**Hand-over note: meter test halls**

The customer is a purchasing group of municipal electricity suppliers. They want a four-axis SCARA robot arm to move meters between trays and test racks, now tiring hand work. The frame contract, let by tender, is for 1,000 arms a year.

**Work**
- Reach 700 mm, and inwards to 260 mm from the shoulder axis, over a 220° swing.
- 2 kg as a rule; 10 kg at most, for full trays, moved slowly.
- With 2 kg: shoulder and elbow 350°/s at any bend of the elbow, lift 1.5 m/s, roll 1,500°/s.
- Vertical travel 130 mm, with 140 mm clear under the raised tool end.
- Return to a taught point within 0.1 mm.

**Fit**
- At most 28 kg, 850 mm above the table, and 300 x 200 mm on it, mating plugs aside.
- The tables are drilled: four M8 threads, 160 mm front to back and 158 across, and two 6 mm pins 158 apart, 50 mm behind the front pair. A swapped arm must keep its taught points.
- Grippers clamp on a 20 h7 stub over 35 mm and take a 12 mm hose through it. They need a 25-pole D-sub on the moving arm (8 inputs, 8 outputs). Three 6 mm air lines end at the base.
- A separate controller feeds the arm: 200 V, 1.4 kVA.

**Conditions**
- Indoors, 5 to 40 °C, dry, some dust, two shifts.
- The load must stay up when power fails, and staff must be able to free it by hand.
- Positions must survive six months unpowered and a change of any backup cells.
- The cell will be assessed to ISO 10218-1.
- The tender scores repair by the halls' own electricians with ordinary hand tools.

**Us**
We are machine builders. We can't make precision gearing or wind motors, and all assembly is by hand.

## Design

## What 10 kg at 700 mm does to the joints

The payload alone loads the shoulder with 10 x 9.81 x 0.7 = 69 N m of tilt. With the arms' own weight I estimate 130 N m, so both arm joints need bearings that resist tilt.

Fast moves with a bent elbow are harder on the drives. Outer arm and 2 kg load have a mass moment of about 2.1 kg m about the elbow. With both joints at 400°/s (7 rad/s) and the elbow square, the shoulder must hold 0.4 x 2.1 x 3 x 7² = 123 N m. With 10 kg the same sum gives 111 N m at 260°/s, so I limit the joints to that.

## Splitting the reach

| Arms, mm | Inner radius at 145° fold | 10 kg about the elbow |
|---|---|---|
| 450 + 250 | 284 mm, misses 260 | 0.63 kg m² |
| **400 + 300** | **231 mm** | **0.90 kg m²** |
| 350 + 350 | 210 mm | 1.23 kg m² |

400 + 300 meets the inner radius with the lighter load on the elbow.

## Joints without play

A planetary reducer with 3 arcmin of backlash moves the tool 0.6 mm at full reach, against 0.1 mm allowed. I choose bought strain-wave reducers, 50:1, size 25 at the shoulder and 20 at the elbow, each with its own crossed-roller bearing.

The shoulder motor hangs in the base. The elbow motor could also sit there and drive through a belt, but that puts a 400 mm belt run inside the first arm. Standing on the elbow, its 0.8 kg adds only 0.13 kg m² about the shoulder, and the first arm needs neither belt nor wiring.

| Axis | Demand | Rated / peak | Top speed |
|---|---|---|---|
| Shoulder, 750 W | 123 N m, moving | 51 / 127 N m | 450°/s |
| Elbow, 200 W | 41 N m, moving | 24 / 70 N m | 450°/s |
| Lift, 200 W | 104 N, holding 10 kg and shaft | 135 / 400 N | 2.0 m/s |
| Roll, 100 W | 0.7 N m, holding | 4.3 / 12.9 N m | 1,700°/s |

The shoulder is held to its reducer's rating, not its motor's.

## One shaft that lifts and rolls

A separate lift screw beside a splined shaft needs a carriage with a thrust bearing and a screw some 230 mm tall. A hollow 20 mm shaft with both a ball track and spline grooves needs neither: one nut lifts it, the other turns it. The price is that the controller must turn both nuts to roll at constant height.

The lead is 40 mm. At 1.5 m/s, with 34 teeth on the nut and 22 on the motor, the motor runs at 3,480 rpm; a 20 mm lead would ask 6,950.

Such a shaft runs down by itself unless both nuts are held. Its 104 N make 104 x 0.04 / 2π = 0.7 N m at each nut. The lift brake holds 1.3 x 34/22 = 2.0 N m there, the roll brake 0.3 x 15 x 34/32 = 4.8 N m. One switch on the arm opens both, but it needs the controller's 24 V. With the mains off that would leave the load stuck, so a 24 V, 1.2 Ah battery in the controller must back up the switch alone; it isn't in the model yet. The two brakes take 0.7 A, so five minutes use 0.06 Ah.

Two 4 mm dowels align the screw nut's bracket with the spline nut below. Both motor plates slide 9 mm inwards, so that a closed belt passes the pulley flange, and 2 mm outwards for take-up.

## Bodies

The first arm is a 120 x 72 mm box with 10 mm walls. Its second moment is about 2.5 million mm⁴, so 10 kg at full reach bends it by about 0.06 mm at the tool. A constant section suits extrusion; only the reducer seats and holes need milling. The base is extruded too, with a 19 mm ceiling for the reducer and open ends for access.

The outer arm carries three motors, two nuts and two reducers in one tub, which suits a casting. The die asks for 2 to 3° of draft on the main walls, and the milled seats get 1.5 mm of stock.

| Pieces | Material | Process at 1,000 a year |
|---|---|---|
| Base, first arm | 6063-T6 | extruded, sawn, milled |
| Second arm | A356 | gravity die cast, milled |
| Hood, end caps | ABS | injection moulded |
| Covers, rear panel, blank plate, air bracket | DC01 | laser cut, bent where needed, painted |
| Motor plates, guide, other brackets | S235 | laser cut, bent, zinc plated |
| Motor adapter, pulleys, flanges | 6061-T6 | turned; pulley teeth milled |
| Nut bracket | 6061-T6 | milled |
| Collars, bushes, spacers, holding plates | 11SMnPb30 | turned |
| Stop block | S235 | milled |
| Two circuit boards | FR4 | etched, parts placed |

Motors, reducers, shaft with nuts, belts, seals, connectors and conduit are bought.

## Wires over the shoulder

Nine leads run in one 25 mm conduit from the base to the outer arm. Its upper fitting stands 9 mm from the elbow axis, so bending the elbow hardly pulls it. The leads fill 39 % of the 20 mm bore. The harness ends in three plugs that pass the base's M32 hole and are latched by hand through a side window. The signal and encoder plugs are keyed differently, so they can't be swapped.

## Ends of travel and lost power

Urethane buffers meet a steel block at 131° of shoulder swing, 6° past the working range. Steel stops hold the elbow at 153°, and collars stop the lift 5 mm above and 4 mm below its stroke.

The encoders are absolute and backed by three AA cells in the front cover. At 0.3 mA, 2 Ah lasts 6,700 hours. A capacitor bridges a change of cells.

## Building and repairing it

1. Screw the shoulder reducer under the first arm, lower both onto the base, then fit the motor from below.
2. Fit the elbow reducer and the second arm.
3. Put the spline nut in from below and lay its belt over it. Lower the shaft with its screw nut, bracket and belt.
4. Drop each belt drive in at the slack end of its slots and tension it. Add the elbow motor, harness and hood.
5. Fit the bottom cover and the rear panel, plug in the harness and the backup cells, set the zeros with a 5 mm gauge pin, the stops and the mark on the spline nut, then fit the front and side covers.

The hood comes off with ten screws and lifts past the conduit through a slot. Changing a belt means drawing the shaft, because the loops run round it.

## Check against the brief

The model below still lacks the stops for full speed, and the controller's battery and relays, that I call for here; they hold up its release.

| Target | Verdict |
|---|---|
| Reach 700, inner 260 mm, swing 220° | Met: 700, 231, 250° |
| 2 kg, 10 kg at most | The lift drive holds 10 kg; tilt on the bearings and moving to be tested |
| Joints 350°/s with 2 kg | To be tested; estimate 400 at the worst bend |
| Lift 1.5 m/s, roll 1,500°/s | Geared for 2.0 and 1,700; to be tested |
| Travel 130, clear 140 mm | Met: 150 and 159 |
| Repeat within 0.1 mm | To be tested |
| 28 kg | Met: about 24 |
| 850 mm high | To be tested; the conduit rises to about 740 at the ends of the swing |
| 300 x 200 mm on the table | Met: 254 x 180 |
| Table holes and pins | Met: bolt holes 160 x 158 mm, pin holes 158 apart and 50 behind the front pair; taught points after a swap to be tested |
| Gripper stub 35 mm, hose 12 mm | Met: 42 free, bore 14 |
| D-sub, three air lines | Met: 25 poles on the outer arm, wired for 8 inputs and 8 outputs; three unions for 6 mm tube on the base |
| 200 V, 1.4 kVA | To be tested |
| 5 to 40 °C, dust, two shifts | To be tested; the hood is open round the shaft and may need a bellows there. The life of reducers and belts is to be worked out from the average torques of a work cycle |
| Load held when power fails | Met at rest; stopping a moving load to be tested |
| Load freed by hand | Met with mains, while the arm is plugged to its controller: one switch opens both brakes. Missed without mains until the controller has its battery, which would feed the switch for far more than five minutes. It must be changed every two years; how fast a freed load sinks is to be tested |
| Six months unpowered, cell change | To be tested; estimates nine months and 7 minutes |
| ISO 10218-1 | Missed by the stops, see below; the rest to be assessed |
| Hand tools | Met but for the 5 mm gauge pin and a gauge for belt tension, which we send to each hall with its first arm; a belt change is long |

Weak spots, all open until they are changed or tested:
- The stops hold peak drive torque and a slow overrun, not a crash from full speed. That will count against us in the safety assessment. They must be resized and tested for a hit at full speed with the rated load, as ISO 10218-1 asks of hard stops; thicker shoulder buffers may take some of the 30° of swing we have to spare.
- Lift and elbow stops are steel on steel, with too little give for a hit at full speed. They need buffers too, but their zeros must still be set against bare steel. For all three axes the buffers' travel has to be worked out, from the energy of arm, load and rotor and from the blow that the reducers and nuts can bear.
- The brake switch frees the whole load, so someone must support it first. The lift and roll amplifiers must short their motors' windings when off, through relays that close without power, so that a freed load sinks slowly; the model doesn't show these relays so far. How slowly must be tested, and the shaft is stiffer to move by hand.
- At peak torque the roll belt pulls 12.9 / 0.027 = 480 N. Its slack side may lose tension, so the pretension must be worked out from this pull and tooth jump tested.
- With both joints folded the same way, only the controller keeps the shaft out of the space behind the base. The cell's fence must take in that space, and our manual shows the cell's builder where it runs.

design.py (build123d, millimetres) builds the pieces and their assembly, and ends with product, the parts list, where each made piece names the folder of its shop programs. Its other words: bodies: what moves as one, the first standing still; joins: how the copies of a body hold; joints: a tree, each at 0 in the pose drawn; stops: copies that meet at the end of a range; couples: gears, screws, belts and cables; cables: drawn only; order: each copy with the way it comes from, and how far; show: about six seconds of the product at work; stands: false if it is held, hung or bolted down; mounted: what a wall, door or bench holds; part_of: the larger machine; carries: the load of its use; yearly: how many are made in a year; spec: the ratings, loads, sizes and flows of such a product; drives: what moves each axis; tools: tool points with their payload; unit: two parts of one bought reducer or screw. Part 1 of 3:

FILE: design.py
"""Four-axis SCARA robot of 700 mm reach: shoulder, elbow, lift and roll."""
import functools
import math
from types import SimpleNamespace as Sizes

from build123d import *


# ---------------------------------------------------------------- axes
LINK_1, LINK_2, STROKE = 400, 300, 150
SHOULDER_RANGE, ELBOW_RANGE, ROLL_RANGE = 125, 145, 360
SHOULDER_POSE, ELBOW_POSE, LIFT_POSE = -28.5, 58.5, -7
ARM_1_Z, RIM_Z = 215, 322  # above the table: middle of the first arm, rim of the second

# ---------------------------------------------------------------- standards
PITCH = {3: 0.5, 4: 0.7, 5: 0.8, 6: 1, 8: 1.25}  # ISO metric coarse
TAP_DRILL = {3: 2.5, 4: 3.3, 5: 4.2, 6: 5, 8: 6.8}
CLEAR = {3: 3.4, 4: 4.5, 5: 5.5, 6: 6.6}
SUNK_HEAD, FLAT_HEAD = 8.96, 8  # M4, countersunk: ISO 10642 and JIS B 1111
CAP_HEAD = {3: 5.5, 4: 7, 5: 8.5, 6: 10, 8: 13}  # ISO 4762
WASHER_D = {4: 8, 5: 10}  # ISO 10673: M4 type S, which clears the recess in the second arm's nose, and M5 type N
SHEET, PLATE = 2, 3  # thin and thick sheet; each bends at one thickness
LEAD_IN, SMALL_LEAD_IN = 0.5, 0.3
SEAT_PLAY = 0.04  # comes off each spigot and running shaft
O_CORD, O_DEPTH, O_WIDTH = 1.5, 1.2, 2.1  # O-rings and their grooves

# ---------------------------------------------------------------- base (origin: axis 1 on the table)
BASE_FRONT, BASE_REAR, BASE_H = -70, 140, 150
BASE_HALF, BASE_FLAT, BASE_EAVES, BASE_CROWN = 75, 42, 139, (59, 147)
WAIST_HALF, WAIST_Z = 68, (30, 55)
WAIST_GROOVES = (19, 22, 25, 28)
FOOT_HALF, FOOT_H = 90, 16
FOOT_HOLES = [(x, y) for x in (-40, 120) for y in (-79, 79)]
FOOT_HOLE_D, PIN_HOLE_D, FOOT_BOLT_L, FOOT_BOLT_FLANGE = 11, 6, 25, 17
PIN_HOLES = [(10, -79), (10, 79)]  # 6 H7
EARTH_HOLE = (79, 8)  # M4 in the rear end of a foot
CEILING_Z = 131
BASE_ROOM = [(53.5, 14), (57, 21), (57, 42), (63, 64), (63, CEILING_Z)]
REBATE_HALF, REBATE_H = 64, 6  # for the bottom cover
SIDE_COVER_Z, COVER_GAP = (63, 131), 0.5
SIDE_SCREWS = [(x, z) for x in (-55, 35, 125) for z in (70, 124)]
WINDOW_X, WINDOW_Z, WINDOW_R = (-45, 115), (78, 116), 10
END_SCREWS = [(s * y, z) for y, z in ((67, 137), (67, 52), (63, 11)) for s in (-1, 1)]
BOTTOM_SCREWS = [(x, y) for x in (-55, 65, 125) for y in (-58, 58)]
BASE_FITTING_X = 115
BASE_EARTH, PANEL_EARTH = (90, 42), (32, 22)  # M4 under the ceiling and inside the rear panel
BLOCK_X, BLOCK_W, BLOCK_L, BLOCK_H, BLOCK_SINK = 71, 18, 80, 26, 7
BLOCK_SLANT = 20  # each end faces its buffer
BLOCK_SCREWS = (-25, 25)
ZERO_HOLE, ZERO_D = (-62, 0), 5  # H7 in base and first arm: a gauge pin from inside the base sets the shoulder's zero
BATTERY_Z, BATTERY_FACE, BATTERY_PROUD = 59, (66, 74), 4.5
BATTERY_BODY, BATTERY_DEPTH, CELL_PITCH = (54, 62), 15, 15.5
CONNECTOR_Z, CONNECTOR_THREAD = 46, 40
BASE_GROMMET_Y, GROMMET_HOLE = 42, 14
BLANK_Y, BLANK_PLATE, BLANK_WINDOW, BLANK_SCREW = -43, (15, 57), (10, 39), 24
AIR_Z, AIR_X, AIR_END, AIR_HALF, AIR_FOOT = 114, 162, 177, 35, 95
AIR_JOINTS, AIR_THREAD, AIR_SCREWS = (-22, 0, 22), 14, [(-21, 101), (21, 101)]
BOARD, BOARD_T, BOARD_HOLES, STANDOFF_L, STANDOFF_D = (48, 36), 1.6, (40, 28), 8, 4.2
BATTERY_BOARD_X, BATTERY_PLUGS = 88, (-13, 0, 13)
SHELF_TOP, SHELF_END, SHELF_HALF, SHELF_BACK = 84, 84, 28, 107  # the socket bracket
HARNESS_X, HARNESS_Y = 105, (-16, 0, 16)  # sockets for motor power, for hand and brakes, and for the encoders
POWER_PLUG, SIGNAL_PLUG, PLUG_H, PLUG_IN = (22, 8), (26, 8), 20, 9  # each passes the fitting's thread in the base
SOCKET_WALL, SOCKET_DEPTH, SOCKET_PLAY = 1.5, 14, 0.2
CODE_A, CODE_B = 1, -1  # the side of a plug's key: the encoders' has code B, so that it can't be swapped with the 24 V signal plug

# ---------------------------------------------------------------- bought drives (z from the mounting face)
SHOULDER_MOTOR = Sizes(frame=80, length=112, flange=8, pilot=70, pcd=90, screw=5, shaft=19, reach=35, seat=21, key=(6, 18), sockets=[(-16, 70), (-16, 100)], mouth=(0, 90, 0))  # 750 W
ELBOW_MOTOR = Sizes(frame=60, length=80, flange=6, pilot=50, pcd=70, screw=4, shaft=11, reach=30, seat=21, key=(4, 16), sockets=[(-9, 45), (9, 68)], mouth=(180, 0, 0))  # 200 W
LIFT_MOTOR = Sizes(frame=60, length=116, flange=7, pilot=50, pcd=70, screw=4, shaft=11, reach=30, seat=23, key=(4, 16), sockets=[(0, 58), (0, 104), (0, 81)], mouth=(-90, 0, 0))  # 200 W with brake
ROLL_MOTOR = Sizes(frame=40, length=101, flange=6, pilot=30, pcd=46, screw=4, shaft=8, reach=25, seat=21, key=None, sockets=[(0, 31), (0, 85), (0, 55)], mouth=(90, 0, 0))  # 100 W with brake
SHOULDER_GEAR = Sizes(outer=110, inner=85, length=34, step=10, wave=61, outer_pcd=102, inner_pcd=77, screw=4, seat=3, motor=23, seals=(66, 88))  # strain wave, size 25
ELBOW_GEAR = Sizes(outer=90, inner=70, length=29, step=9, wave=48, outer_pcd=84, inner_pcd=62, screw=3, seat=3, motor=11, seals=(52, 72))  # strain wave, size 20
SOCKET, ENCODER_L, PILOT_L = 14, 24, 3
OUTER_SCREWS, INNER_SCREWS, WAVE_RATIO, ARM_SEAT = 12, 16, 50, 2
SHOULDER_GEAR_Z = BASE_H - SHOULDER_GEAR.seat
SHOULDER_MOTOR_Z = SHOULDER_GEAR_Z - SHOULDER_GEAR.motor
ADAPTER_D, ADAPTER_T, ADAPTER_BORE, ADAPTER_PCD, ADAPTER_SEAL = 102, 8, 40, 93, 73
SPIGOT_D, SPIGOT_L, SPIGOT_LEAD = 63, 8, 1  # the wave generator passes its bore in the base
MOTOR_PAD_Z, MOTOR_PAD_D = SHOULDER_MOTOR_Z + ADAPTER_T, ADAPTER_D + 2
SHOULDER_SINK, SHOULDER_SINK_D = 5, 7.5
HOLD_T, HOLD_GAP = 3, 0.3  # holding plates
PLANET = Sizes(frame=60, flange=10, pcd=70, pilot=56, nose=16, face=21, output=40, output_pcd=30, height=41, clamp_z=30, clamp_x=7.5, ratio=15)  # size 14

# ---------------------------------------------------------------- first arm (origin: axis 1, middle of the section)
ARM_W, ARM_H, ARM_CORNER, ARM_BULGE, ARM_FLAT, ARM_FALL = 120, 72, 10, 2, 25, 1
ARM_REAR, ARM_FRONT = 60, -455
ARM_WALL, WEB_T, WEB_TOP, WEB_FOOT = 10, 5, 8, 34
ARM_GROOVES, GROOVE_W, GROOVE_DEPTH = (-16.5, -12.9, -9.3, -5.7, -2.1, 1.5), 1.8, 0.6
BUFFERS, BUFFER_D, BUFFER_H = [(-81, -16), (-81, 16)], 30, 11
BUSH_D, BUSH_RIM, BUSH_RIM_T, BUSH_FLOOR, BUSH_BORE = 16, 19, 1.5, 4.5, 10.5
BUSH_SINK, BUSH_PLAY = 3, 0.1  # its spigot in the arm takes the shear
ELBOW_STOPS, SPACER_D, SPACER_BORE, SPACER_H = [(56 - LINK_1, -17), (56 - LINK_1, 17)], 10, 6.2, 6
SPACER_FOOT, SPACER_SINK = 14, 2.5  # spreads a knock over the aluminium
EYE_HOLE = (-157, 39)  # M8 for the transport eye
CAP_H, CAP_EDGE, CAP_WALL, CAP_DRAFT, SHIELD_H = 11, 6, 2.5, 2, 3
SHIELD = [(37, 27), (33, 4), (12, -23)]
CAP_SCREWS, CAP_SINK = [(y, z) for y in (-45, 45) for z in (-29.5, 29.5)], 6.4

# ---------------------------------------------------------------- second arm (origin: axes 3 and 4, on the rim; x toward the elbow)
RIM_R, RIM_UNDER, RIM_BEVEL = (57, 62), 15, 6
TUB_R, TUB_DRAFT, CAST_DRAFT, CAST_FILLET = (48.5, 54), 3, 2, 1.5
TUB_Z, BELLY_Z, HUB_Z, NOSE_Z = -32, -56, -69.5, -75.5
BEAM_HALF, CHIN_X, CHEEK_X, CHEEK_BLEND, CHIN_DRAFT, NOSE_R = 37, (26, 36), 278, 12, 8, 40.5
NOTCHES, NOTCH_Z = [(49, 91), (209, 250)], -3
ROOM_R, SHELF_Z, FLOOR_Z, TROUGH_HALF, WELL_R = (43.5, 49), -27.5, -52, 32.5, 38
CUP_R, CUP_Z, DECK_D, ELBOW_SINK = 46.5, -47, 86, 3.5
ELBOW_GEAR_Z = CUP_Z + ELBOW_GEAR.seat
ELBOW_MOTOR_Z = ELBOW_GEAR_Z + ELBOW_GEAR.motor
CAST_STOCK, BOSS_R, BOSS_Y = 1.5, 5.5, 39
ARM_STOP_X = LINK_2 - 59
STOP_PAD_R, STOP_PAD_H = 9, 12
ACCESSORY_HOLES = [(60, -6), (60, 6)]  # M4
GREASE_Z, ARM_EARTH = -39, (LINK_2, 38.5)  # both M4
HOOD_SCREWS = [(70, -53.5), (70, 53.5)]

# ---------------------------------------------------------------- hood
HOOD_H, HOOD_WALL, HOOD_DRAFT = 150.5, 3, 1.5
DOME_R, DOME_X, CROWN_X, CROWN_R, DOME_EDGE = (47.5, 52.5), 195, 175, 305, 11
DECK_H, STEP_FRONT, STEP_KNEE, KNEE_R, STEP_EDGE, STEP_ROOT = 133, 14, (167, 27), 25, 4, 3
TURRET_R, TURRET_HOLE, TURRET_EDGE = 32, 44, 2
RECESS_X, RECESS_REAR, RECESS_Z, RECESS_HALF = 253, 348, 126.5, 37
RECESS_FILLET = 2  # inside, where its rear wall meets the skirt
RECESS_DRAFT = 3  # of its rear face: in the slot, the mould's core shuts on the cavity at this angle
SLOT_X, SLOT_HALF = 259, 27
HOOD_TOP_SCREWS = [(x, y) for x in (263, 324) for y in (-32, 32)]
HOOD_REAR_SCREWS = [(y, z) for z in (32, 82) for y in (-32, 32)]
HOOD_BOSS, HOOD_PILOT, HOOD_PILOT_L, HOOD_HOLE = 7, 2.3, 18, 4

# ---------------------------------------------------------------- ball screw spline, 20 mm
SHAFT_D, SHAFT_BORE, SHAFT_L, SHAFT_END_Z, LEAD = 20, 14, 350, -163, 40  # tool seat 20 h7; its end when raised
COLLAR_D, COLLAR_H, TOOL_SEAT = 40, 10, 42
COLLAR_Z = (TOOL_SEAT, SHAFT_L - COLLAR_H)
COLLAR_SLIT, COLLAR_SCREW_X, COLLAR_HEAD_Y, COLLAR_ANGLE = 1.5, 11, 8, -90
NOTCH_D = 4.2  # each collar's screw lies in a cross notch of the shaft, so that the collar can neither slip nor turn
RING_D, RING_FLANGE, RING_FLANGE_T, RING_L, RING_PCD = 56, 72, 6, 21, 64
NUT_D, NUT_TAIL, NUT_END, NUT_PCD = 43.5, 35, 6, 36
SCREW_NUT_END = 10
HOME_MARK = (0.6, 0.5, 8)  # on the spline nut, in line with the collar's slit
SPLINE_SEAT_Z = -68
BRACKET_T, BRACKET_R, BRACKET_REAR, BRACKET_SINK = 10, 52, 48, 4.5
BRACKET_SCREWS = [(x, s * y) for x, y in ((-20, 36), (40, BOSS_Y)) for s in (-1, 1)]
DOWELS, DOWEL_D, DOWEL_L, DOWEL_FIT = [(0, -48), (0, 48)], 4, 16, 0.02  # hold the two nuts in line: tight in the arm, sliding in the bracket
SPLINE_TOP_Z = SPLINE_SEAT_Z - RING_FLANGE_T + RING_L + NUT_END
OVERTRAVEL = (5, 4)  # above and below the stroke, until a collar meets a nut
TOP_STOP, BOTTOM_STOP = OVERTRAVEL[0], -STROKE - OVERTRAVEL[1]
SPLINE_NUT_L = SPLINE_TOP_Z - (SHAFT_END_Z + TOP_STOP + COLLAR_Z[0] + COLLAR_H)
SCREW_NUT_L = SHAFT_END_Z + BOTTOM_STOP + COLLAR_Z[1] - (BRACKET_T + RING_FLANGE_T - RING_L - SCREW_NUT_END)

# ---------------------------------------------------------------- belt drives, 5 mm pitch
BELT_PITCH, BELT_BACK, PITCH_LINE, LIFT_BELT_W, ROLL_BELT_W = 5, 1.9, 0.57, 12, 18  # 5GT
TOOTH_DEPTH, TOOTH_R, FLANK_R, TIP_R, FLANK_ANGLE, TOOTH_LEAD = 2, 1.5, 2.6, 0.5, 20, 1  # the 5GT groove
NUT_TEETH, LIFT_TEETH, ROLL_TEETH = 34, 22, 32
LIFT_X, ROLL_X = 94.5, 200  # for belts of 330 and 565
LIFT_BELT_Z, ROLL_BELT_Z, LIFT_FACE, ROLL_FACE = -20, -39, LIFT_BELT_W + 2, ROLL_BELT_W + 2
PULLEY_BORE, PULLEY_PILOT = 24, 2.5
SPLINE_WEB, SPLINE_PULLEY_H, SPLINE_RECESS, SCREW_WEB = 5, 20.5, 45.5, 12
LIFT_SEAT, LIFT_HUB, LIFT_HUB_H, SET_SCREW_Z = 28, 24, 9, 12.3
ROLL_SEAT, ROLL_RECESS, ROLL_WEB, ROLL_PILOT = 44, 38, 6, 1.5
FLANGE_T, FLANGE_RISE, FLANGE_PRESS = 1.5, 3, 0.08
PLATE_HALF, PLATE_FRONT, PLATE_REAR, SLOT_PITCH = 46, 32, 32, 21
SLACK, TAKE_UP = 9, 2  # a motor plate slides so far toward the shaft, for the belt to pass the pulley's flange, and so far away
TAB_HALF, TAB_H, PULL_Z, PULL_SCREW = 12, 18, 10, 3
ANCHOR_X, ANCHOR_FOOT, ANCHOR_SCREW = 43, 17, 11.5  # from the motor's axis to the anchor's upright, and on from there

# ---------------------------------------------------------------- harness
GUIDE_X, GUIDE_HALF, GUIDE_TOE, GUIDE_FOOT_HALF, GUIDE_NECK = 254, 36, 357, 22, 14
GUIDE_Z = RECESS_Z - HOOD_WALL
GUIDE_SCREWS = [(351.5, y) for y in (-12, 0, 12)]
SUPPORT_HALF, SUPPORT_TOP, SUPPORT_SCREWS = 26, 268, [(263, -19), (263, 19)]
BRAKE_BOARD_Z, BRAKE_PLUGS = 80, (-16.5, -5.5, 5.5, 16.5)  # roll brake, switch, controller, lift brake
ARM_FITTING_X, FITTING_D, FITTING_H, FITTING_THREAD = 291, 45, 28, 32  # M32 x 1.5
SWITCH_AT, SWITCH_THREAD, ARM_GROMMET_AT = (-13, 98), 12, (13, 98)
HAND_Z, HAND_POSTS = 66, (-23.5, 23.5)
HAND_SHELL, HAND_CUTOUT = (41.3, 10.7, 3.3), (42.5, 11.5, 3.4)  # IEC 60807 D-sub, 25 poles: wide, high and corner of its rear shell and its panel cut-out
CONDUIT_D, CONDUIT_BORE, FERRULE_D, FERRULE_PROUD = 25, 20, 27, 10
CONDUIT_ARCH = [(-3, 280), (-3, 360), (7, 431), (27, 497), (59, 555), (104, 604), (159, 643), (222, 668), (291, 677), (362, 668), (428, 638), (477, 586), (502, 522)]  # along its span, high

UP = (Align.CENTER, Align.CENTER, Align.MIN)
DOWN = (Align.CENTER, Align.CENTER, Align.MAX)
FLIP = Rot(180, 0, 0)
tan = lambda degrees: math.tan(math.radians(degrees))


# ================================================================ features that many pieces share
def circle_of(pcd, count, start=None, x=0):
    """A bolt circle; without a start it straddles the x axis."""
    angles = [math.radians((180 / count if start is None else start) + 360 * k / count) for k in range(count)]
    return [(x + pcd / 2 * math.cos(a), pcd / 2 * math.sin(a)) for a in angles]


def corners_of(width, height):
    return [(a * width / 2, b * height / 2) for a in (-1, 1) for b in (-1, 1)]


def both_sides(half):
    """A closed outline from its right half, listed from bottom to top."""
    return [*half, *[(-x, y) for x, y in reversed(half) if x]]


def near(builder, points):
    return [builder.vertices().sort_by_distance((*p, 0))[0] for p in points]


def rims(builder, radius, z):
    """The circular edges of that radius at that height."""
    return [e for e in builder.edges().filter_by(GeomType.CIRCLE) if abs(e.radius - radius) < 1e-3 and abs(e.arc_center.Z - z) < 1e-3]


def turned(*profile):
    """A body of revolution about z from its (radius, z) corners."""
    with BuildPart() as body:
        with BuildSketch(Plane.XZ):
            Polygon(*profile, align=None)
        revolve(axis=Axis.Z)
    return body.part


def drill_depth(size, thread):
    return thread + 3 * PITCH[size]


@functools.cache
def tapped(size, thread):
    """A blind tapped hole, down from z = 0."""
    r, deep = TAP_DRILL[size] / 2, drill_depth(size, thread)
    return turned((0, 0), (0, -deep - r / tan(59)), (r, -deep), (r, -thread), (size / 2, -thread), (size / 2, 0))


@functools.cache
def bored(d, depth):
    """A plain hole, down from z = 0."""
    return turned((0, 0), (0, -depth), (d / 2, -depth), (d / 2, 0))


@functools.cache
def seat(d, depth, lead=LEAD_IN):
    """A bore with a lead-in, down from z = 0."""
    return turned((0, 0), (0, -depth), (d / 2, -depth), (d / 2, -lead), (d / 2 + lead, 0), (0.1, 0))


def countersunk(length, rise=0, head=SUNK_HEAD, d=4):
    """A shank under a 90 degree head, whose top is at z = 0; rise runs the cone on into the air."""
    return turned((0, rise), (0, -length), (d / 2, -length), (d / 2, (d - head) / 2), (head / 2 + rise, rise))


def ring(bore, outside, high):
    return turned((bore / 2, 0), (outside / 2, 0), (outside / 2, high), (bore / 2, high))


def seal_groove(bore):
    return ring(bore, bore + 2 * O_WIDTH, O_DEPTH)


def d_shape(wide, high, corner):
    """A D-sub's outline, with its sides at 10 degrees."""
    with BuildSketch() as shape:
        Trapezoid(wide + 2 * corner * (1 / tan(40) - 1), high, 80)
        fillet(shape.vertices(), corner)
    return shape.sketch


def on(points, z=0, flip=False):
    """Places at (x, y) points, facing up or down."""
    return [Pos(x, y, z) * (FLIP if flip else Rot()) for x, y in points]


def on_end(points, x, way):
    """Places at (y, z) points of a face that looks along +x or -x."""
    return [Pos(x, y, z) * Rot(0, 90 * way, 0) for y, z in points]


def on_side(points, y):
    """Places at (x, z) points of a face that looks away from the middle."""
    return [Pos(x, y, z) * Rot(-math.copysign(90, y), 0, 0) for x, z in points]


def at(places, tool):
    return [place * tool for place in places]


def hull(radii, length, x=0):
    """Two circles along x and their common tangents."""
    lean = math.asin((radii[1] - radii[0]) / length)
    (a, b), (c, d) = [(x + s - r * math.sin(lean), r * math.cos(lean)) for s, r in zip((0, length), radii)]
    with BuildSketch() as plan:
        with BuildLine():
            Line((a, -b), (c, -d))
            ThreePointArc((c, -d), (x + length + radii[1], 0), (c, d))
            Line((c, d), (a, b))
            ThreePointArc((a, b), (x - radii[0], 0), (a, -b))
        make_face()
    return plan.sketch


def drafted(plan, z0, z1, angle):
    """The plan at z0, narrowing toward z1."""
    face = plan.face()
    body = Solid.extrude_taper(face if face.normal_at().Z > 0 else -face, (0, 0, abs(z1 - z0)), angle)
    return Pos(0, 0, z0) * (body if z1 > z0 else body.mirror(Plane.XY))


def cone(r, z0, z1, angle, x=0, y=0):
    """Radius r at z0, narrowing toward z1."""
    return Pos(x, y) * turned((0, z0), (r, z0), (r - abs(z1 - z0) * tan(angle), z1), (0, z1))


def bent(line, t, half):
    """Sheet bent along the (x, z) middle line, at an inside radius of one thickness."""
    with BuildPart() as sheet:
        with BuildSketch(Plane.XZ):
            with BuildLine():
                FilletPolyline(*line, radius=1.5 * t)
                offset(amount=t / 2, side=Side.BOTH, kind=Kind.INTERSECTION)
            make_face()
            for end, before in ((line[0], line[1]), (line[-1], line[-2])):
                with Locations(Pos(*end) * Rot(0, 0, math.degrees(math.atan2(end[1] - before[1], end[0] - before[0])))):
                    Rectangle(t, 1.2 * t, align=(Align.MIN, Align.CENTER), mode=Mode.SUBTRACT)
        extrude(amount=half, both=True)
    return sheet.part


# ================================================================ base
def base_outline():
    """The outside of the base above its feet, in y and z."""
    low, high = WAIST_Z
    with BuildSketch() as outline:
        with BuildLine():
            Polyline((0, 0), (WAIST_HALF, 0), (WAIST_HALF, low))
            TangentArc((WAIST_HALF, low), (BASE_HALF, high), tangent=(0, 1))
            Line((BASE_HALF, high), (BASE_HALF, BASE_EAVES))
            ThreePointArc((BASE_HALF, BASE_EAVES), BASE_CROWN, (BASE_FLAT, BASE_H))
            Line((BASE_FLAT, BASE_H), (0, BASE_H))
            mirror(about=Plane.YZ)
        make_face()
        fillet(near(outline, [(s * BASE_HALF, z) for s in (-1, 1) for z in (BASE_EAVES, high)]), 10)
    return outline.sketch


@functools.cache
def base_section():
    with BuildSketch() as section:
        add(base_outline())
        Rectangle(2 * FOOT_HALF, FOOT_H, align=(Align.CENTER, Align.MIN))
        fillet(near(section, [(s * y, z) for s in (-1, 1) for y, z in ((FOOT_HALF, 0), (FOOT_HALF, FOOT_H), (WAIST_HALF, FOOT_H))]), 1)
        room = both_sides([(REBATE_HALF, 0), (REBATE_HALF, REBATE_H), (BASE_ROOM[0][0], REBATE_H), *BASE_ROOM])
        Polygon(*room, align=None, mode=Mode.SUBTRACT)
        fillet(near(section, both_sides(BASE_ROOM)), 4)
        with Locations([(s * BASE_HALF, sum(SIDE_COVER_Z) / 2) for s in (-1, 1)]):
            Rectangle(2 * PLATE, SIDE_COVER_Z[1] - SIDE_COVER_Z[0], mode=Mode.SUBTRACT)
        with Locations([(s * (WAIST_HALF + 0.4), z) for s in (-1, 1) for z in WAIST_GROOVES]):
            Circle(0.9, mode=Mode.SUBTRACT)
    return section.sketch


ADAPTER_SCREWS = circle_of(ADAPTER_PCD, 4, 0)


def make_base():
    gear, wall = SHOULDER_GEAR, BASE_H - CEILING_Z
    with BuildPart() as base:
        with BuildSketch(Plane.YZ.offset(BASE_FRONT)):
            add(base_section())
        extrude(amount=BASE_REAR - BASE_FRONT)
        with BuildSketch(Plane.XZ):  # service windows
            with Locations((sum(WINDOW_X) / 2, sum(WINDOW_Z) / 2)):
                RectangleRounded(WINDOW_X[1] - WINDOW_X[0], WINDOW_Z[1] - WINDOW_Z[0], WINDOW_R)
        extrude(amount=BASE_HALF, both=True, mode=Mode.SUBTRACT)
        add([Pos(0, 0, BASE_H) * seat(gear.inner, gear.seat), Pos(0, 0, MOTOR_PAD_Z + O_DEPTH) * FLIP * seat(SPIGOT_D, wall, SMALL_LEAD_IN)], mode=Mode.SUBTRACT)
        add([Pos(0, 0, MOTOR_PAD_Z) * bored(MOTOR_PAD_D, 2), Pos(0, 0, MOTOR_PAD_Z + O_DEPTH) * bored(SPIGOT_D + 2 * O_WIDTH, 2)], mode=Mode.SUBTRACT)
        add(at(on(circle_of(gear.inner_pcd, INNER_SCREWS), BASE_H), bored(CLEAR[gear.screw], wall)), mode=Mode.SUBTRACT)
        add(at(on(circle_of(gear.inner_pcd, INNER_SCREWS), MOTOR_PAD_Z + SHOULDER_SINK), bored(SHOULDER_SINK_D, 8)), mode=Mode.SUBTRACT)
        add(at(on(ADAPTER_SCREWS, MOTOR_PAD_Z, True), tapped(4, 10)), mode=Mode.SUBTRACT)
        add(at(on([ZERO_HOLE], BASE_H), bored(ZERO_D, wall)), mode=Mode.SUBTRACT)
        add(at(on([BASE_EARTH], CEILING_Z, True), tapped(4, 9)), mode=Mode.SUBTRACT)
        add(at(on([(BLOCK_X, y) for y in BLOCK_SCREWS], BASE_H), bored(6, wall)), mode=Mode.SUBTRACT)
        add(Pos(BASE_FITTING_X, 0, BASE_H) * bored(FITTING_THREAD, wall), mode=Mode.SUBTRACT)
        add(at(on(FOOT_HOLES, FOOT_H), bored(FOOT_HOLE_D, FOOT_H)) + at(on(PIN_HOLES, FOOT_H), bored(PIN_HOLE_D, FOOT_H)), mode=Mode.SUBTRACT)
        add(at(on(BOTTOM_SCREWS, REBATE_H, True), tapped(4, 8)), mode=Mode.SUBTRACT)
        add(at(on_end(END_SCREWS, BASE_FRONT, -1) + on_end([*END_SCREWS, EARTH_HOLE], BASE_REAR, 1), tapped(4, 8)), mode=Mode.SUBTRACT)
        for s in (-1, 1):
            add(at(on_side(SIDE_SCREWS, s * (BASE_HALF - PLATE)), bored(4, 12)), mode=Mode.SUBTRACT)
    return base.part


def make_motor_adapter():
    """Centres the shoulder motor under the reducer and covers the reducer's screws; z = 0 is the motor's face."""
    motor, r, top = SHOULDER_MOTOR, (SPIGOT_D - SEAT_PLAY) / 2, ADAPTER_T + SPIGOT_L
    with BuildPart() as adapter:
        Cylinder(ADAPTER_D / 2, ADAPTER_T, align=UP)
        chamfer(adapter.edges().filter_by(GeomType.CIRCLE), SMALL_LEAD_IN)
        Cylinder(r, top, align=UP)
        chamfer(rims(adapter, r, top), SPIGOT_LEAD)
        add([FLIP * seat(motor.pilot, PILOT_L + 0.5), seal_groove(ADAPTER_SEAL)], mode=Mode.SUBTRACT)
        Hole(ADAPTER_BORE / 2)
        with Locations(circle_of(motor.pcd, 4)):
            Hole(motor.screw / 2)
        with Locations(ADAPTER_SCREWS):
            Hole(CLEAR[4] / 2)
    return adapter.part


def end_cover_blank():
    """What the front cover and the rear panel share, in the base's y and z."""
    with BuildSketch() as blank:
        add(base_outline())
        Rectangle(2 * FOOT_HALF, 2 * (REBATE_H - SHEET), mode=Mode.SUBTRACT)
        fillet(blank.vertices().group_by(Axis.Y)[0], 2)
        with Locations(END_SCREWS):
            Circle(CLEAR[4] / 2, mode=Mode.SUBTRACT)
    return blank.sketch


def make_front_cover():
    with BuildPart() as cover:
        with BuildSketch():
            add(end_cover_blank())
            with Locations((0, BATTERY_Z)):
                RectangleRounded(BATTERY_BODY[0] + 0.4, BATTERY_BODY[1] + 0.4, 1, mode=Mode.SUBTRACT)
        extrude(amount=SHEET)
    return cover.part


BLANK_SCREWS = [(BLANK_Y, CONNECTOR_Z + s * BLANK_SCREW) for s in (-1, 1)]


def make_rear_panel():
    with BuildPart() as panel:
        with BuildSketch():
            add(end_cover_blank())
            with Locations((0, CONNECTOR_Z)):
                Circle(CONNECTOR_THREAD / 2 + 0.25, mode=Mode.SUBTRACT)
            with Locations((BASE_GROMMET_Y, CONNECTOR_Z)):
                Circle(GROMMET_HOLE / 2, mode=Mode.SUBTRACT)
            with Locations((BLANK_Y, CONNECTOR_Z)):
                RectangleRounded(*BLANK_WINDOW, 1.5, mode=Mode.SUBTRACT)
            with Locations(BLANK_SCREWS):
                Circle(3 / 2, mode=Mode.SUBTRACT)
            with Locations(AIR_SCREWS):
                Circle(CLEAR[3] / 2, mode=Mode.SUBTRACT)
            with Locations(PANEL_EARTH):
                Circle(4 / 2, mode=Mode.SUBTRACT)
        extrude(amount=PLATE)
    return panel.part


SIDE_MIDDLE = ((BASE_FRONT + BASE_REAR) / 2, sum(SIDE_COVER_Z) / 2)
SIDE_HOLES = [(x - SIDE_MIDDLE[0], z - SIDE_MIDDLE[1]) for x, z in SIDE_SCREWS]


def make_side_cover():
    """Its screws lie flush, so that a straight key passes them to the foot bolts."""
    with BuildPart() as cover:
        with BuildSketch():
            RectangleRounded(BASE_REAR - BASE_FRONT - 2 * COVER_GAP, SIDE_COVER_Z[1] - SIDE_COVER_Z[0] - 2 * COVER_GAP, 1)
        extrude(amount=PLATE)
        add(at(on(SIDE_HOLES, PLATE), countersunk(PLATE, 1, FLAT_HEAD, CLEAR[4])), mode=Mode.SUBTRACT)
    return cover.part


BATTERY_STANDOFFS = [(BATTERY_BOARD_X + x, y) for x, y in corners_of(*BOARD_HOLES)]


def make_bottom_cover():
    with BuildPart() as cover:
        with BuildSketch():
            with Locations(((BASE_FRONT + BASE_REAR) / 2, 0)):
                RectangleRounded(BASE_REAR - BASE_FRONT - 2 * COVER_GAP, 2 * (REBATE_HALF - COVER_GAP), 2)
            with Locations(BOTTOM_SCREWS):
                Circle(CLEAR[4] / 2, mode=Mode.SUBTRACT)
            with Locations(BATTERY_STANDOFFS):
                Circle(STANDOFF_D / 2, mode=Mode.SUBTRACT)
        extrude(amount=SHEET)
    return cover.part


def make_blank_plate():
    with BuildPart() as plate:
        with BuildSketch():
            RectangleRounded(*BLANK_PLATE, 3)
            with Locations((0, -BLANK_SCREW), (0, BLANK_SCREW)):
                Circle(CLEAR[3] / 2, mode=Mode.SUBTRACT)
        extrude(amount=SHEET)
    return plate.part


PANEL_X = BASE_REAR + PLATE
AIR_LINE = [(SHEET / 2, AIR_FOOT - AIR_Z), (SHEET / 2, -SHEET / 2), (AIR_END - PANEL_X, -SHEET / 2)]


def make_air_bracket():
    with BuildPart() as bracket:
        add(bent(AIR_LINE, SHEET, AIR_HALF))
        fillet(bracket.edges().filter_by(Axis.Z).group_by(Axis.X)[-1] + bracket.edges().filter_by(Axis.X).group_by(Axis.Z)[0], 3)
        add(at(on([(AIR_X - PANEL_X, y) for y in AIR_JOINTS]), bored(AIR_THREAD + 0.5, SHEET)), mode=Mode.SUBTRACT)
        add(at(on_end([(y, z - AIR_Z) for y, z in AIR_SCREWS], SHEET, 1), bored(CLEAR[3], SHEET)), mode=Mode.SUBTRACT)
    return bracket.part


SHELF_LINE = [(-SHEET / 2, SHELF_BACK - SHELF_TOP), (-SHEET / 2, -SHEET / 2), (SHELF_END - BASE_REAR, -SHEET / 2)]
HARNESS_PLUGS = (POWER_PLUG, SIGNAL_PLUG, SIGNAL_PLUG)
socket_body = lambda plug, more=0: [v + 2 * SOCKET_WALL + more for v in plug]


def make_socket_bracket():
    """Inside the rear panel, on the air bracket's screws: the arm's harness is unplugged here."""
    with BuildPart() as bracket:
        add(bent(SHELF_LINE, SHEET, SHELF_HALF))
        fillet(bracket.edges().filter_by(Axis.Z).group_by(Axis.X)[0] + bracket.edges().filter_by(Axis.X).group_by(Axis.Z)[-1], 3)
        with BuildSketch():
            for y, plug in zip(HARNESS_Y, HARNESS_PLUGS):
                with Locations((HARNESS_X - BASE_REAR, y)):
                    RectangleRounded(*socket_body(plug, SOCKET_PLAY), 0.5)
        extrude(amount=-SHEET, mode=Mode.SUBTRACT)
        add(at(on_end([(y, z - SHELF_TOP) for y, z in AIR_SCREWS], 0, 1), bored(3, SHEET)), mode=Mode.SUBTRACT)
    return bracket.part


def make_stop_block():
    x, y = BLOCK_W / 2, BLOCK_L / 2
    front = y - BLOCK_W * tan(BLOCK_SLANT)
    with BuildPart() as block:
        with BuildSketch() as plan:
            Polygon((-x, -front), (x, -y), (x, y), (-x, front), align=None)
            fillet(plan.vertices(), 2)
        extrude(amount=BLOCK_H)
        chamfer(block.edges().group_by(Axis.Z)[-1], LEAD_IN)
        with Locations([(0, y, BLOCK_H) for y in BLOCK_SCREWS]):
            CounterBoreHole(CLEAR[6] / 2, 11 / 2, BLOCK_SINK)
    return block.part


def make_board():
    with BuildPart() as board:
        with BuildSketch():
            Rectangle(*BOARD)
            with Locations(corners_of(*BOARD_HOLES)):
                Circle(3.2 / 2, mode=Mode.SUBTRACT)
        extrude(amount=BOARD_T)
    return board.part


make_battery_board = make_brake_board = make_board


def holding_d(motor):
    return motor.shaft + 7


def holding_plate(motor):
    """Clamps the wave generator against the shoulder of the motor shaft."""
    with BuildPart() as plate:
        Cylinder(holding_d(motor) / 2, HOLD_T, align=UP)
        chamfer(plate.edges().group_by(Axis.Z)[-1], LEAD_IN)
        Hole(CLEAR[4] / 2)
    return plate.part


def make_shoulder_holding_plate():
    return holding_plate(SHOULDER_MOTOR)


def make_elbow_holding_plate():
    return holding_plate(ELBOW_MOTOR)


# ================================================================ first arm
def arm_outline(inset=0):
    """Bulged sides and a slightly crowned top, in y and z."""
    y, z = ARM_W / 2 - inset, ARM_H / 2 - inset
    with BuildSketch() as outline:
        with BuildLine():
            Line((0, -z), (y - ARM_BULGE, -z))
            ThreePointArc((y - ARM_BULGE, -z), (y, 0), (y - ARM_BULGE, z - ARM_FALL))
            TangentArc((ARM_FLAT, z), (y - ARM_BULGE, z - ARM_FALL), tangent=(1, 0))
            Line((ARM_FLAT, z), (0, z))
            mirror(about=Plane.YZ)
        make_face()
        fillet(near(outline, corners_of(ARM_W, ARM_H)), ARM_CORNER - inset)
    return outline.sketch


def arm_voids():
    y, z = ARM_W / 2 - ARM_WALL, ARM_H / 2 - ARM_WALL
    with BuildSketch() as voids:
        Rectangle(2 * y, 2 * z)
        for s in (-1, 1):
            with Locations(Pos(s * (WEB_TOP + WEB_FOOT) / 2, 0) * Rot(0, 0, s * math.degrees(math.atan2(WEB_FOOT - WEB_TOP, 2 * z)))):
                Rectangle(WEB_T, ARM_W, mode=Mode.SUBTRACT)
        fillet(voids.vertices(), 4)
    return voids.sketch


@functools.cache
def arm_section():
    r = GROOVE_W ** 2 / (8 * GROOVE_DEPTH) + GROOVE_DEPTH / 2
    side = lambda z: ARM_W / 2 - ARM_BULGE * (2 * z / ARM_H) ** 2
    with BuildSketch() as section:
        add(arm_outline())
        add(arm_voids(), mode=Mode.SUBTRACT)
        with Locations([(s * (side(z) + r - GROOVE_DEPTH), z) for s in (-1, 1) for z in ARM_GROOVES]):
            Circle(r, mode=Mode.SUBTRACT)
    return section.sketch


ARM_TOP, ARM_TAP = ARM_H / 2, 13


def make_first_arm():
    shoulder, elbow = SHOULDER_GEAR, ELBOW_GEAR
    with BuildPart() as arm:
        with BuildSketch(Plane.YZ.offset(ARM_FRONT)):
            add(arm_section())
        extrude(amount=ARM_REAR - ARM_FRONT)
        add(Pos(0, 0, -ARM_TOP) * FLIP * seat(shoulder.outer, ARM_SEAT), mode=Mode.SUBTRACT)
        add(at(on(circle_of(shoulder.outer_pcd, OUTER_SCREWS), ARM_SEAT - ARM_TOP, True), tapped(shoulder.screw, ARM_TAP)), mode=Mode.SUBTRACT)
        add(Pos(-LINK_1, 0, ARM_TOP) * seat(elbow.outer, ARM_SEAT), mode=Mode.SUBTRACT)
        add(at(on(circle_of(elbow.outer_pcd, OUTER_SCREWS, x=-LINK_1), ARM_TOP - ARM_SEAT), tapped(elbow.screw, ARM_TAP)), mode=Mode.SUBTRACT)
        add(at(on(BUFFERS, -ARM_TOP, True) + on(ELBOW_STOPS, ARM_TOP), tapped(6, ARM_TAP)), mode=Mode.SUBTRACT)
        add(at(on(ELBOW_STOPS, ARM_TOP), bored(SPACER_FOOT, SPACER_SINK)) + at(on(BUFFERS, -ARM_TOP, True), bored(BUSH_D, BUSH_SINK)), mode=Mode.SUBTRACT)
        add(at(on([ZERO_HOLE], -ARM_TOP, True), bored(ZERO_D, ARM_WALL)), mode=Mode.SUBTRACT)
        add(at(on([EYE_HOLE], ARM_TOP), tapped(8, ARM_TAP)), mode=Mode.SUBTRACT)
        add(at(on_end(CAP_SCREWS, ARM_FRONT, -1) + on_end(CAP_SCREWS, ARM_REAR, 1), tapped(3, 7)), mode=Mode.SUBTRACT)
    return arm.part


@functools.cache
def cap_body(wall=0):
    """The end cap as a solid; with a wall, the room inside it."""
    high = CAP_H - wall
    with BuildSketch() as shield:
        Polygon(*both_sides(SHIELD[::-1]), align=None)
        fillet(near(shield, both_sides(SHIELD[1:2])), 40)
        fillet(near(shield, both_sides(SHIELD[::2])), 5)
        if wall:
            offset(amount=-wall)
    with BuildPart() as body:
        loft([arm_outline(wall).face(), Pos(0, 0, high) * arm_outline(wall + high * tan(CAP_DRAFT)).face()], ruled=True)
        fillet(body.edges().group_by(Axis.Z)[-1], CAP_EDGE - wall)
        add(drafted(shield.sketch, high - 0.5, high + SHIELD_H, 20))
        if wall:  # bosses round the screw pockets
            add([cone(CAP_SINK / 2 + wall, CAP_H, 0, CAP_DRAFT, *p) for p in CAP_SCREWS], mode=Mode.SUBTRACT)
        else:
            add([cone(CAP_SINK / 2 + 0.3, CAP_H, CAP_WALL, CAP_DRAFT, *p) for p in CAP_SCREWS], mode=Mode.SUBTRACT)
    return body.part


def make_end_cap():
    with BuildPart() as cap:
        add(cap_body())
        add(cap_body(CAP_WALL), mode=Mode.SUBTRACT)
        add(at(on(CAP_SCREWS, CAP_WALL), bored(CLEAR[3], CAP_WALL)), mode=Mode.SUBTRACT)
    return cap.part


def make_stop_bush():
    """z = 0 is the arm's underside."""
    spigot = (BUSH_D - BUSH_PLAY) / 2
    with BuildPart() as bush:
        Cylinder(BUSH_D / 2, BUFFER_H, align=UP)
        Cylinder(spigot, BUSH_SINK, align=DOWN)
        with Locations((0, 0, BUFFER_H)):
            Cylinder(BUSH_RIM / 2, BUSH_RIM_T, align=DOWN)
            CounterBoreHole(CLEAR[6] / 2, BUSH_BORE / 2, BUFFER_H - BUSH_FLOOR)
        chamfer(rims(bush, spigot, -BUSH_SINK), LEAD_IN)
    return bush.part


def stop_buffer():
    """The bush's rim lies sunk in it, so that only urethane meets the block."""
    with BuildPart() as buffer:
        Cylinder(BUFFER_D / 2, BUFFER_H, align=UP)
        with Locations((0, 0, BUFFER_H)):
            CounterBoreHole(BUSH_D / 2, BUSH_RIM / 2, BUSH_RIM_T)
    return buffer.part


SPACER_FOOT_D = SPACER_FOOT - 0.2


def make_stop_spacer():
    with BuildPart() as spacer:
        Cylinder(SPACER_D / 2, SPACER_H, align=UP)
        Cylinder(SPACER_FOOT_D / 2, SPACER_SINK, align=DOWN)
        chamfer(rims(spacer, SPACER_D / 2, SPACER_H), 0.3)
        Hole(SPACER_BORE / 2)
    return spacer.part


# ================================================================ second arm
plate_bolts = lambda x: [(x + a - (SLACK - TAKE_UP) / 2, b) for a, b in corners_of(2 * SLOT_PITCH, 2 * BOSS_Y)]
anchor_screws = lambda x: [(x + ANCHOR_X + ANCHOR_SCREW, s * BOSS_Y) for s in (-1, 1)]
PLATE_BOSSES = plate_bolts(LIFT_X) + plate_bolts(ROLL_X) + anchor_screws(LIFT_X) + anchor_screws(ROLL_X)


@functools.cache
def second_arm_outside():
    """The casting as a solid, with its stock on the rim and under the hub."""
    tub = lambda z: [r + z * tan(TUB_DRAFT) for r in TUB_R]
    chin_r = tub(TUB_Z)[0]
    with BuildPart() as rim:
        add(drafted(hull([r + CAST_STOCK * tan(CAST_DRAFT) for r in RIM_R], LINK_2), CAST_STOCK, -RIM_UNDER, CAST_DRAFT))
        chamfer(rim.edges().group_by(Axis.Z)[0], RIM_BEVEL)
        for a, b in NOTCHES:
            with BuildSketch(Plane.XZ):
                Polygon((a - 1, -RIM_UNDER), (b + 1, -RIM_UNDER), (b - 1, NOTCH_Z), (a + 1, NOTCH_Z), align=None)
            extrude(amount=RIM_R[1] + 1, both=True, mode=Mode.SUBTRACT)
    with BuildSketch() as chin:
        Circle(chin_r - 0.5)
        Polygon(*[(x, y) for y, x in both_sides([(chin_r - 0.5, 0), (chin_r - 0.5, CHIN_X[0]), (BEAM_HALF - 4, CHIN_X[1] + 4)])][::-1], align=None)
        fillet(near(chin, [(CHIN_X[0], s * chin_r) for s in (-1, 1)]), 8)
    with BuildSketch() as beam:
        Rectangle(LINK_2, 2 * BEAM_HALF, align=(Align.MIN, Align.CENTER))
    with BuildPart() as keel:
        add(drafted(beam.sketch, TUB_Z, BELLY_Z, CAST_DRAFT))
        fillet(keel.edges().filter_by(Axis.X).group_by(Axis.Z)[0], 4)
    with BuildSketch() as cheeks:  # they blend into the keel
        add(hull(tub(TUB_Z), LINK_2))
        with Locations((CHEEK_X - CHEEK_BLEND, 0)):
            Rectangle(LINK_2, LINK_2, align=(Align.MIN, Align.CENTER), mode=Mode.INTERSECT)
        with Locations([(CHEEK_X, s * (2 * BEAM_HALF - 1)) for s in (-1, 1)]):
            RectangleRounded(LINK_2, 2 * BEAM_HALF, CHEEK_BLEND + 1, align=(Align.MAX, Align.CENTER), mode=Mode.SUBTRACT)
    with BuildPart() as body:
        add(drafted(hull(tub(CAST_STOCK), LINK_2), CAST_STOCK, TUB_Z, TUB_DRAFT))
        add(rim.part)
        fillet(body.edges().filter_by_position(Axis.Z, -RIM_UNDER, -RIM_UNDER).filter_by(lambda e: e.is_interior), CAST_FILLET)
        add([keel.part, drafted(cheeks.sketch, TUB_Z, BELLY_Z, TUB_DRAFT), drafted(chin.sketch, TUB_Z, BELLY_Z, CHIN_DRAFT)])
        fillet([e for e in body.edges().filter_by(Axis.X).filter_by_position(Axis.Z, TUB_Z, TUB_Z) if e.length > LINK_2 / 2], CAST_FILLET)
        add([cone(tub(TUB_Z)[1], TUB_Z, HUB_Z - CAST_STOCK, TUB_DRAFT, LINK_2), cone(NOSE_R, BELLY_Z, NOSE_Z, CAST_DRAFT)])
        fillet(body.edges().group_by(Axis.Z)[0], CAST_FILLET)
    return body.part


@functools.cache
def second_arm_room():
    """What the upper die forms: the tub, the belt trough and the wells, less the bosses."""
    with BuildSketch() as trough:
        Rectangle(LINK_2, 2 * TROUGH_HALF, align=(Align.MIN, Align.CENTER))
        Circle(WELL_R)
        Polygon(*[(x, y) for y, x in both_sides([(WELL_R, 0), (WELL_R, CHIN_X[0]), (TROUGH_HALF, CHIN_X[1] - 2)])][::-1], align=None)
        with Locations((LINK_2, 0)):
            Circle(CUP_R + 3.5, mode=Mode.SUBTRACT)
        fillet(trough.vertices().filter_by_position(Axis.X, CHIN_X[0], LINK_2), 5)
    with BuildPart() as lower:
        add(drafted(trough.sketch, SHELF_Z, FLOOR_Z, CAST_DRAFT))
        fillet(lower.edges().group_by(Axis.Z)[0], 2.5)
    bosses = []
    for x, y in PLATE_BOSSES + BRACKET_SCREWS:
        with BuildSketch() as boss:  # each is tied to the wall
            with Locations(Pos(x, y) * Rot(0, 0, math.degrees(math.atan2(y, min(x, 0)))) * Pos(10, 0)):
                SlotCenterToCenter(20, 2 * (BOSS_R - FLOOR_Z * tan(1)))
        bosses.append(drafted(boss.sketch, FLOOR_Z if x < CHIN_X[0] else SHELF_Z, CAST_STOCK, 1.5))
    with BuildSketch() as pad:  # for the elbow stop, tied to the cup
        with Locations((ARM_STOP_X + 10, 0)):
            SlotCenterToCenter(20, 2 * STOP_PAD_R)
    with BuildPart() as room:
        add(drafted(hull(ROOM_R, LINK_2), CAST_STOCK, SHELF_Z, CAST_DRAFT))
        fillet(room.edges().group_by(Axis.Z)[0], 2.5)
        add(lower.part)
        add([*bosses, drafted(pad.sketch, FLOOR_Z, FLOOR_Z + STOP_PAD_H, 5)], mode=Mode.SUBTRACT)
        add(cone(DECK_D / 2 - CAST_STOCK, SHELF_Z, ELBOW_MOTOR_Z + CAST_STOCK, 5, LINK_2))
    return room.part


def second_arm_cups():
    """What the lower die forms: the cups for the elbow reducer and the spline nut's flange."""
    return [cone(CUP_R - CAST_STOCK, HUB_Z - CAST_STOCK, CUP_Z - CAST_STOCK, CAST_DRAFT, LINK_2), cone(RING_FLANGE / 2 - 1, NOSE_Z, SPLINE_SEAT_Z - CAST_STOCK, 5)]


GREASE_X = LINK_2 + TUB_R[1] + GREASE_Z * tan(TUB_DRAFT)
GREASE_PORT = on_end([(0, GREASE_Z)], GREASE_X, 1)[0]


DOWEL_REAM, DOWEL_DRILL = DOWEL_L / 2 + 1, DOWEL_L / 2 + 2  # depths


def dowel_hole():
    r = (DOWEL_D - DOWEL_FIT) / 2
    return turned((0, 0), (0, -DOWEL_DRILL - r / tan(59)), (r - 0.1, -DOWEL_DRILL), (r - 0.1, -DOWEL_REAM), (r, -DOWEL_REAM), (r, -SMALL_LEAD_IN), (r + SMALL_LEAD_IN, 0))

def make_second_arm():
    gear, motor = ELBOW_GEAR, ELBOW_MOTOR
    with BuildPart() as arm:
        add(second_arm_outside())
        add([second_arm_room(), *second_arm_cups()], mode=Mode.SUBTRACT)
        split(bisect_by=Plane.XY, keep=Keep.BOTTOM)
        # elbow: motor seat above, reducer seat below
        add([Pos(LINK_2, 0, SHELF_Z) * bored(DECK_D, SHELF_Z - ELBOW_MOTOR_Z), Pos(LINK_2, 0, ELBOW_MOTOR_Z) * bored(motor.pilot + 2 * O_WIDTH, O_DEPTH)], mode=Mode.SUBTRACT)
        add([Pos(LINK_2, 0, HUB_Z) * bored(2 * TUB_R[1], CAST_STOCK), Pos(LINK_2, 0, HUB_Z) * FLIP * seat(2 * CUP_R, CUP_Z - HUB_Z)], mode=Mode.SUBTRACT)
        add([Pos(LINK_2, 0, ELBOW_MOTOR_Z - O_DEPTH) * seat(motor.pilot, gear.motor, SMALL_LEAD_IN), Pos(LINK_2, 0, CUP_Z) * FLIP * seat(gear.inner, gear.seat)], mode=Mode.SUBTRACT)
        with Locations(on(circle_of(gear.inner_pcd, INNER_SCREWS, x=LINK_2), ELBOW_MOTOR_Z)):
            CounterBoreHole(CLEAR[gear.screw] / 2, 6 / 2, ELBOW_SINK, ELBOW_MOTOR_Z - CUP_Z)
        add(at(on([*circle_of(motor.pcd, 4, x=LINK_2), ARM_EARTH], ELBOW_MOTOR_Z), tapped(motor.screw, 7)), mode=Mode.SUBTRACT)
        add([GREASE_PORT * hole for hole in (countersunk(10, 1), bored(TAP_DRILL[4], GREASE_X - LINK_2))], mode=Mode.SUBTRACT)
        # nose: seat of the spline nut's ring
        add([Pos(0, 0, NOSE_Z) * FLIP * bored(RING_FLANGE + 1, SPLINE_SEAT_Z - NOSE_Z), Pos(0, 0, SPLINE_SEAT_Z) * FLIP * seat(RING_D, FLOOR_Z - SPLINE_SEAT_Z)], mode=Mode.SUBTRACT)
        add(at(on(circle_of(RING_PCD, 6, 0), SPLINE_SEAT_Z, True), tapped(4, 8)), mode=Mode.SUBTRACT)
        # rim and belly
        add(at(on(PLATE_BOSSES), tapped(4, 9)) + at(on(BRACKET_SCREWS), tapped(4, 12)) + at(on(GUIDE_SCREWS), tapped(3, 7)), mode=Mode.SUBTRACT)
        add(at(on(HOOD_SCREWS), bored(CLEAR[3], -NOTCH_Z)) + at(on(DOWELS), dowel_hole()), mode=Mode.SUBTRACT)
        add(at(on(ACCESSORY_HOLES, FLOOR_Z), bored(4, FLOOR_Z - BELLY_Z)), mode=Mode.SUBTRACT)
        add([Pos(ARM_STOP_X, 0, BELLY_Z) * FLIP * hole for hole in (bored(6, FLOOR_Z + STOP_PAD_H - BELLY_Z), bored(SPACER_FOOT, SPACER_SINK))], mode=Mode.SUBTRACT)
    return arm.part


rear_face = lambda z, wall=0: RECESS_REAR - wall - z * tan(RECESS_DRAFT)


@functools.cache
def hood_body(wall=0):
    """The hood as a solid; with a wall, the room inside it."""
    high, wide, far = HOOD_H + 10, RIM_R[1] + 10, LINK_2 + RIM_R[1] + 10
    above = lambda edges: [e for e in edges if e.bounding_box().min.Z > 1]
    with BuildPart() as skirt:
        add(drafted(hull([r - wall for r in RIM_R], LINK_2), 0, high, HOOD_DRAFT))
        with BuildSketch(Plane.XZ) as side:
            Polygon((-wide, -20), (far, -20), (far, DECK_H), (DOME_X, DECK_H), STEP_KNEE, (-wide, STEP_FRONT), align=None)
            fillet(near(side, [STEP_KNEE]), KNEE_R)
            fillet(near(side, [(DOME_X, DECK_H)]), 2 * STEP_EDGE)
            if wall:
                offset(amount=-wall)
        extrude(amount=wide, both=True, mode=Mode.INTERSECT)
        fillet(above(skirt.edges()), STEP_EDGE - wall)
    with BuildPart() as dome:
        add(drafted(hull([r - wall for r in DOME_R], DOME_X), 0, high, HOOD_DRAFT))
        with BuildSketch(Plane.XZ):
            with Locations((CROWN_X, HOOD_H - CROWN_R)):
                Circle(CROWN_R - wall)
            with Locations((CROWN_X, 0)):
                Rectangle(LINK_2, 2 * (HOOD_H - wall), align=(Align.MIN, Align.CENTER))
        extrude(amount=wide, both=True, mode=Mode.INTERSECT)
        fillet(above(dome.edges()), DOME_EDGE - wall)
    with BuildPart() as turret:
        add(cone(TURRET_R + HOOD_H * tan(HOOD_DRAFT) - wall, 0, HOOD_H - wall, HOOD_DRAFT))
        fillet(turret.edges().group_by(Axis.Z)[-1], max(TURRET_EDGE - wall, 1))
    with BuildSketch() as plan:
        with Locations((RECESS_X - wall, 0)):
            RectangleRounded(far - RECESS_X + 20, 2 * (RECESS_HALF + wall + 1), 4 + wall, align=(Align.MIN, Align.CENTER))
    with BuildPart() as recess:  # for the harness guide
        add(drafted(plan.sketch, DECK_H + 1, 0, 0.5))
        with BuildSketch(Plane.XZ) as floor:
            corner = (rear_face(RECESS_Z - wall, wall), RECESS_Z - wall)
            Polygon((0, 0), (rear_face(0, wall), 0), corner, (0, RECESS_Z - wall), align=None)
            fillet(near(floor, [corner]), 2 * PLATE + HOOD_WALL - wall - 0.5)
        extrude(amount=wide, both=True, mode=Mode.SUBTRACT)
    with BuildPart() as body:
        add(dome.part)
        add(turret.part)
        fillet(above(body.edges(Select.NEW)), TURRET_EDGE + wall)
        add(skirt.part)
        fillet(above(body.edges(Select.NEW)), STEP_ROOT + wall)
        add(recess.part, mode=Mode.SUBTRACT)
        if wall:  # the rear wall's corners, and screw bosses under the step
            fillet(body.edges().filter_by(lambda e: e.bounding_box().size.Z > RECESS_Z / 2).sort_by(Axis.X)[-2:], RECESS_FILLET)
            add([cone(HOOD_BOSS / 2 + 0.4, STEP_KNEE[1], 0, 1, *p) for p in HOOD_SCREWS], mode=Mode.SUBTRACT)
    return body.part


def hood_openings():
    """The slot that lets the hood lift off past the conduit, the shaft hole and the screw pilots: the core forms them."""
    with BuildSketch() as plan:
        with Locations((SLOT_X - 1, 0)):
            RectangleRounded(LINK_2 / 2, 2 * (SLOT_HALF + 1.2), 5, align=(Align.MIN, Align.CENTER))
    return [drafted(plan.sketch, 0, DECK_H, 0.5), cone(TURRET_HOLE / 2 + 0.1, HOOD_H - HOOD_WALL - 1, HOOD_H, 1.5),
            *[cone(HOOD_PILOT / 2 + 0.04, 0, HOOD_PILOT_L, 0.5, *p) for p in HOOD_SCREWS]]


def on_rear(points, behind=0):
    """Places at (y, z) points of the hood's rear recess, or so far behind it."""
    return [Pos(rear_face(z), y, z) * Rot(0, 90 - RECESS_DRAFT, 0) * Rot(0, 0, 90) * Pos(0, 0, -behind) for y, z in points]


def make_hood():
    with BuildPart() as hood:
        add(hood_body())
        add(hood_body(HOOD_WALL), mode=Mode.SUBTRACT)
        add(hood_openings(), mode=Mode.SUBTRACT)
        add(at(on(HOOD_TOP_SCREWS, RECESS_Z + 1) + on_rear(HOOD_REAR_SCREWS, -1), bored(HOOD_HOLE, HOOD_WALL + 2)), mode=Mode.SUBTRACT)
    return hood.part


def make_nut_bracket():
    with BuildPart() as bracket:
        with BuildSketch() as plan:
            with BuildLine():
                Polyline((0, -BRACKET_R), (BRACKET_REAR, -BRACKET_R), (BRACKET_REAR, BRACKET_R), (0, BRACKET_R))
                CenterArc((0, 0), BRACKET_R, 90, 180)
            make_face()
            fillet(plan.vertices().group_by(Axis.X)[-1], 8)
        extrude(amount=BRACKET_T)
        add(Pos(0, 0, BRACKET_T) * seat(RING_D, BRACKET_T), mode=Mode.SUBTRACT)
        with Locations(on(BRACKET_SCREWS, BRACKET_T)):
            CounterBoreHole(CLEAR[4] / 2, 8 / 2, BRACKET_SINK)
        with Locations(on(circle_of(RING_PCD, 6), BRACKET_T)):
            Hole(4 / 2)
        add(at(on(DOWELS, 0, True), seat(DOWEL_D + DOWEL_FIT, BRACKET_T)), mode=Mode.SUBTRACT)
    return bracket.part


TAB_X = PLATE_REAR + 2 * PLATE  # outer face of the tab that the tension bolt pulls
PLATE_LINE = [(-PLATE_FRONT, PLATE / 2), (TAB_X - PLATE / 2, PLATE / 2), (TAB_X - PLATE / 2, TAB_H)]


def motor_plate(pilot, pcd, screw):
    """Slides under four bolts to tension a belt."""
    with BuildPart() as plate:
        with BuildSketch():
            with Locations(((PLATE_REAR - PLATE_FRONT) / 2, 0)):
                RectangleRounded(PLATE_FRONT + PLATE_REAR, 2 * PLATE_HALF, 3)
        extrude(amount=PLATE)
        add(bent(PLATE_LINE, PLATE, TAB_HALF))
        with BuildSketch():
            Circle(pilot / 2 + 0.1)
            with Locations(circle_of(pcd, 4)):
                Circle(CLEAR[screw] / 2)
            with Locations(corners_of(2 * SLOT_PITCH, 2 * BOSS_Y)):
                SlotCenterToCenter(SLACK + TAKE_UP, CLEAR[4])
        extrude(amount=PLATE, mode=Mode.SUBTRACT)
        add(at(on_end([(0, PULL_Z)], TAB_X, 1), bored(PULL_SCREW, PLATE)), mode=Mode.SUBTRACT)
    return plate.part


def make_lift_plate():
    return motor_plate(LIFT_MOTOR.pilot, LIFT_MOTOR.pcd, LIFT_MOTOR.screw)


def make_roll_plate():
    return motor_plate(PLANET.pilot, PLANET.pcd, 5)


def anchor(line, t, half):
    """The strip across two bosses and the upright that a tension bolt pulls against; x from the upright's front."""
    with BuildPart() as bracket:
        with BuildSketch():
            with Locations((2 * t, 0)):
                RectangleRounded(ANCHOR_FOOT - 2 * t, 2 * PLATE_HALF, 2, align=(Align.MIN, Align.CENTER))
            with Locations((ANCHOR_SCREW, -BOSS_Y), (ANCHOR_SCREW, BOSS_Y)):
                Circle(CLEAR[4] / 2, mode=Mode.SUBTRACT)
        extrude(amount=t)
        add(bent(line, t, half))
        add(at(on_end([(0, PULL_Z)], t, 1), bored(CLEAR[PULL_SCREW], t)), mode=Mode.SUBTRACT)
    return bracket.part


SUPPORT_X, SUPPORT_Z = ROLL_X + ANCHOR_X, GUIDE_Z - PLATE
TENSION_LINE = [(ANCHOR_FOOT, SHEET / 2), (SHEET / 2, SHEET / 2), (SHEET / 2, TAB_H)]
